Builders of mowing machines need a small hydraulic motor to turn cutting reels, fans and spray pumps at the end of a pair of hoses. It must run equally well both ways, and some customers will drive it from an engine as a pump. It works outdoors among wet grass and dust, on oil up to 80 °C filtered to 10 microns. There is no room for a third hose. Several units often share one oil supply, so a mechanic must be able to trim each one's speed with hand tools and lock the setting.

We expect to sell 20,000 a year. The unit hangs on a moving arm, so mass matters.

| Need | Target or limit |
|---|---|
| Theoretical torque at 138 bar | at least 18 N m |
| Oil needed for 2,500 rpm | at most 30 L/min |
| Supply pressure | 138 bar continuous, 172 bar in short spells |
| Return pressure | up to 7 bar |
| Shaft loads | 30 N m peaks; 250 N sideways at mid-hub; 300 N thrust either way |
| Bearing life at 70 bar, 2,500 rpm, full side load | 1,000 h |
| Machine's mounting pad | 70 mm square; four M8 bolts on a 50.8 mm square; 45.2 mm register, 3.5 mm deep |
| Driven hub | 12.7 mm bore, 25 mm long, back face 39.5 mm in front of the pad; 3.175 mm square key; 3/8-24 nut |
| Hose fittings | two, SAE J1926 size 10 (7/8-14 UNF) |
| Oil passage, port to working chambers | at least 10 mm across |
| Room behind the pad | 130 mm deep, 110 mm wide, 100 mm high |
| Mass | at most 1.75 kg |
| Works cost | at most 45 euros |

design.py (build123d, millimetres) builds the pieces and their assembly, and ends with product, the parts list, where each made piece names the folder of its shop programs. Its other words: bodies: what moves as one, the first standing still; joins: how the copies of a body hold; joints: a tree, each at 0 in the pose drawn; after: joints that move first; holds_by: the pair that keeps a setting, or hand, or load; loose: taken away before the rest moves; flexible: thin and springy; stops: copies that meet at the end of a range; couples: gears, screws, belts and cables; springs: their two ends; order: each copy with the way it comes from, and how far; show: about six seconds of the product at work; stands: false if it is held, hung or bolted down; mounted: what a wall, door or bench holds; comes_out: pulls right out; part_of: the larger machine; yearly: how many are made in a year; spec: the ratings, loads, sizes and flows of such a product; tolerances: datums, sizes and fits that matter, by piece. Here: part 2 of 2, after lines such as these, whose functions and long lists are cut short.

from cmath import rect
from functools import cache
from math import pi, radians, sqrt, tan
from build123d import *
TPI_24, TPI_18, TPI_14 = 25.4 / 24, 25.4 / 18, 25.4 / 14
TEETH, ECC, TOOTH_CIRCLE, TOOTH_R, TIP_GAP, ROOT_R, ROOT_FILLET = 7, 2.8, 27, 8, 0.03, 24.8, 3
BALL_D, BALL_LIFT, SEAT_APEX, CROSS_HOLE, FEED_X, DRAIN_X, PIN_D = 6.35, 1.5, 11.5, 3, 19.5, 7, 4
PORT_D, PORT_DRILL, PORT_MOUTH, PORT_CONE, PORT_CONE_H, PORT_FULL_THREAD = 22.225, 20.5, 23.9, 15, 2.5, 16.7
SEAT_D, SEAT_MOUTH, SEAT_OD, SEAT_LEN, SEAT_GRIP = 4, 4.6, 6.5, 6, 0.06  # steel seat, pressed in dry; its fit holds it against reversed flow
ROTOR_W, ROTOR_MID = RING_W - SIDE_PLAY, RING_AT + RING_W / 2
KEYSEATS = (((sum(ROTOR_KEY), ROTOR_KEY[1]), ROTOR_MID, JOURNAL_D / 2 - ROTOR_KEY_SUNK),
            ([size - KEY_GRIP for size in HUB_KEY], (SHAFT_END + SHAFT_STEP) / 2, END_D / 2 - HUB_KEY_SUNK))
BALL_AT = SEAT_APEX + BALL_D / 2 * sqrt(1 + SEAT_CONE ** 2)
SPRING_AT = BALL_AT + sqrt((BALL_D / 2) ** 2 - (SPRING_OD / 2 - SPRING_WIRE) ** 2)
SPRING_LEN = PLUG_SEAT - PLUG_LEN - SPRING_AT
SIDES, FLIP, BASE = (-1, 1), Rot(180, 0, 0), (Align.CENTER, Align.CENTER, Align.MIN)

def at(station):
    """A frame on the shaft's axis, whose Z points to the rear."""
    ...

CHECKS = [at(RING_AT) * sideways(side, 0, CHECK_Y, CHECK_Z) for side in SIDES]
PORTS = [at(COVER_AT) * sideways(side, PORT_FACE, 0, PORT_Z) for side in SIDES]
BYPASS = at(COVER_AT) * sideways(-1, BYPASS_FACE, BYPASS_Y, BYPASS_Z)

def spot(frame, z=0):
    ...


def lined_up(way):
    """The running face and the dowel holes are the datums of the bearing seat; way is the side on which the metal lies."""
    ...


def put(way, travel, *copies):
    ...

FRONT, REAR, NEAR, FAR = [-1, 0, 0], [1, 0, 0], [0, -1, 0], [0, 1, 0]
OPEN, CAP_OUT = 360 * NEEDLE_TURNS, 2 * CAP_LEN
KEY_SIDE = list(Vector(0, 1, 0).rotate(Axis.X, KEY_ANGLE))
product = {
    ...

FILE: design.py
    "joints": [
        {"name": "shaft", "type": "hinge", "on": "body", "moves": "shaft", "at": spot(at(ROTOR_MID)), "axis": REAR},
        {"name": "outer rotor", "type": "hinge", "on": "body", "moves": "outer rotor", "at": spot(at(ROTOR_MID) * Pos(0, ECC)), "axis": REAR},
        # The nut's range is counted with the needle backed right out
        {"name": "lock", "type": "screw", "on": "needle", "moves": "lock nut", "at": spot(BYPASS), "axis": NEAR, "pitch": TPI_24,
         "range": [-OPEN, 360 * 7], "after": {"bypass": OPEN}, "comes_out": True},
        {"name": "bypass", "type": "screw", "on": "body", "moves": "needle", "at": spot(BYPASS), "axis": NEAR, "pitch": TPI_24,
         "range": [0, OPEN], "holds_by": ["Lock nut-1", "Valve body-1"]},
        *[{"name": f"check {n}", "type": "slide", "on": "body", "moves": f"ball {n}", "at": spot(check, BALL_AT), "axis": [0, side, 0],
           "range": [0, BALL_LIFT], "holds_by": "load"} for n, check, side in zip((1, 2), CHECKS, SIDES)],
        # The caps stick by their ribs on the crests of the threads, which are drawn plain at the major diameter
        *[{"name": f"cap {n}", "type": "slide", "on": "body", "moves": f"cap {n}", "at": spot(port), "axis": [0, side, 0],
           "range": [0, CAP_OUT], "loose": True} for n, port, side in zip((1, 2), PORTS, SIDES)],
    ],
    "stops": [
        {"joint": "bypass", "at": 0, "between": ["Needle-1", "Valve seat-1"]},
        {"joint": "bypass", "at": OPEN, "between": ["Needle-1", "Valve body-1"]},
        {"joint": "lock", "at": -OPEN, "between": ["Lock nut-1", "Valve body-1"]},
        *[{"joint": f"check {n}", "at": lift, "between": [f"Check ball-{n}", stop]}
          for n in (1, 2) for lift, stop in ((0, "Front housing-1"), (BALL_LIFT, f"Check plug-{n}"))],
    ],

    "couples": [{"follows": "outer rotor", "drive": "shaft", "ratio": (TEETH - 1) / TEETH, "between": ["Outer rotor-1", "Inner rotor-1"]}],
    "springs": [{"copy": f"Check spring-{n}", "from": [f"ball {n}", spot(check, SPRING_AT)], "to": ["body", spot(check, SPRING_AT + SPRING_LEN)]}
                for n, check in zip((1, 2), CHECKS)],
    # Threaded pieces are screwed in, the cartridge with its needle backed out, and the seal goes on over a sleeve
    "order": [
        {"put": ["Front housing-1"]},
        *put(REAR, 25, "Needle bearing-1", "Upper dowel-1", "Lower dowel-1"),
        *[step for n, way in ((1, NEAR), (2, FAR)) for step in (
            *put(way, 35, f"Check ball-{n}", f"Check spring-{n}"),
            {"group": f"plug {n}", "steps": [{"put": [f"Check plug-{n}"]}, *put([-v for v in way], 20, f"Plug O-ring-{n}")]},
            *put(way, 25, f"@plug {n}"))],
        {"group": "spindle", "steps": [
            {"put": ["Shaft-1"]},
            *put(FRONT, 115, "Retaining ring-2", "Thrust washer-2", "Thrust bearing-1", "Thrust washer-1", "Retaining ring-1")]},
        *put(FRONT, 70, "@spindle"),
        *put(FRONT, 105, "Flange O-ring-1"),
        {"group": "flange", "steps": [{"put": ["Flange-1"]}, *put(REAR, 30, "Shaft seal-1")]},
        *put(FRONT, 105, "@flange"),
        *put(FRONT, 40, *[f"Flange screw-{n}" for n in (1, 2, 3, 4)]),
        *put(KEY_SIDE, 45, "Rotor key-1", "Hub key-1"),
        *put(REAR, 40, "Inner rotor-1", "Outer rotor-1", "Body O-ring-1", "Centre ring-1"),
        {"group": "cover", "steps": [{"put": ["Rear cover-1"]}, *put(NEAR, 55, "Valve seat-1"), *put(FRONT, 25, "Needle bearing-2", "Body O-ring-2")]},
        *put(REAR, 25, "@cover"),
        *put(REAR, 85, *[f"{piece}-{n}" for piece in ("Bolt washer", "Body bolt") for n in (1, 2, 3, 4)]),
        {"group": "needle", "steps": [{"put": ["Needle-1"]}, *put(FAR, 25, "Needle O-ring-1")]},
        {"group": "cartridge", "steps": [
            {"put": ["Valve body-1"]}, *put(FAR, 15, "Valve O-ring-1"), *put(FAR, 35, "@needle"), *put(NEAR, 10, "Lock nut-1")]},
        *put(NEAR, 50, "@cartridge"),
        *put(NEAR, 20, "Port cap-1"),
        *put(FAR, 20, "Port cap-2"),
    ],
    "show": [
        {"move": {"cap 1": CAP_OUT, "cap 2": CAP_OUT}, "seconds": 0.6},
        {"move": {"shaft": 1080}, "seconds": 2, "steady": True},
        {"move": {"lock": 90}, "seconds": 0.4},
        {"move": {"bypass": 720}, "seconds": 1},
        {"move": {"lock": -720}, "seconds": 0.8},
        {"move": {"shaft": 1440}, "seconds": 1.4, "steady": True},
    ],
    "tolerances": {"Front housing": lined_up(-1), "Rear cover": lined_up(1),
                   "Valve seat": {"features": [{"at": [(SEAT_OD + SEAT_GRIP) / 2, 0, -SEAT_LEN / 2], "size": "h7"}]}},
    "stands": False,
    "mounted": ["Flange-1"],
    "part_of": "mower",
    "spec": {
        "grams": 1550,
        # The flange's holes are open slots, which end on the 50.8 square
        "mates": [["Flange-1", "holes 50.8"], ["Rear cover-1", "7/8-14"], ["Shaft-1", "3/8-24"]],
        # The shaft's limits for torque, side load and thrust, the intermittent pressure, and the limit behind the shaft seal
        "loads": [{"joint": "shaft", "newton_metres": 35.6},
                  *[{"on": "Shaft-1", "newtons": newtons, "way": way, "at": spot(at(KEYSEATS[1][1]))} for newtons, way in ((311, [0, 0, -1]), (356, REAR))],
                  *[{"in": copy, "bar": 172.5} for copy in ("Front housing-1", "Centre ring-1", "Rear cover-1")], {"in": "Flange-1", "bar": 25}],
        # The way through the bypass; the working oil crosses in the rotors' closed pockets
        "flows": [{"of": "oil", "bar": 138, "in": spot(PORTS[0], -PORT_FULL_THREAD), "out": spot(PORTS[1], -PORT_FULL_THREAD),
                   "open": {"bypass": OPEN}, "shut": {"bypass": 0}, "bore": 3}],
    },
}
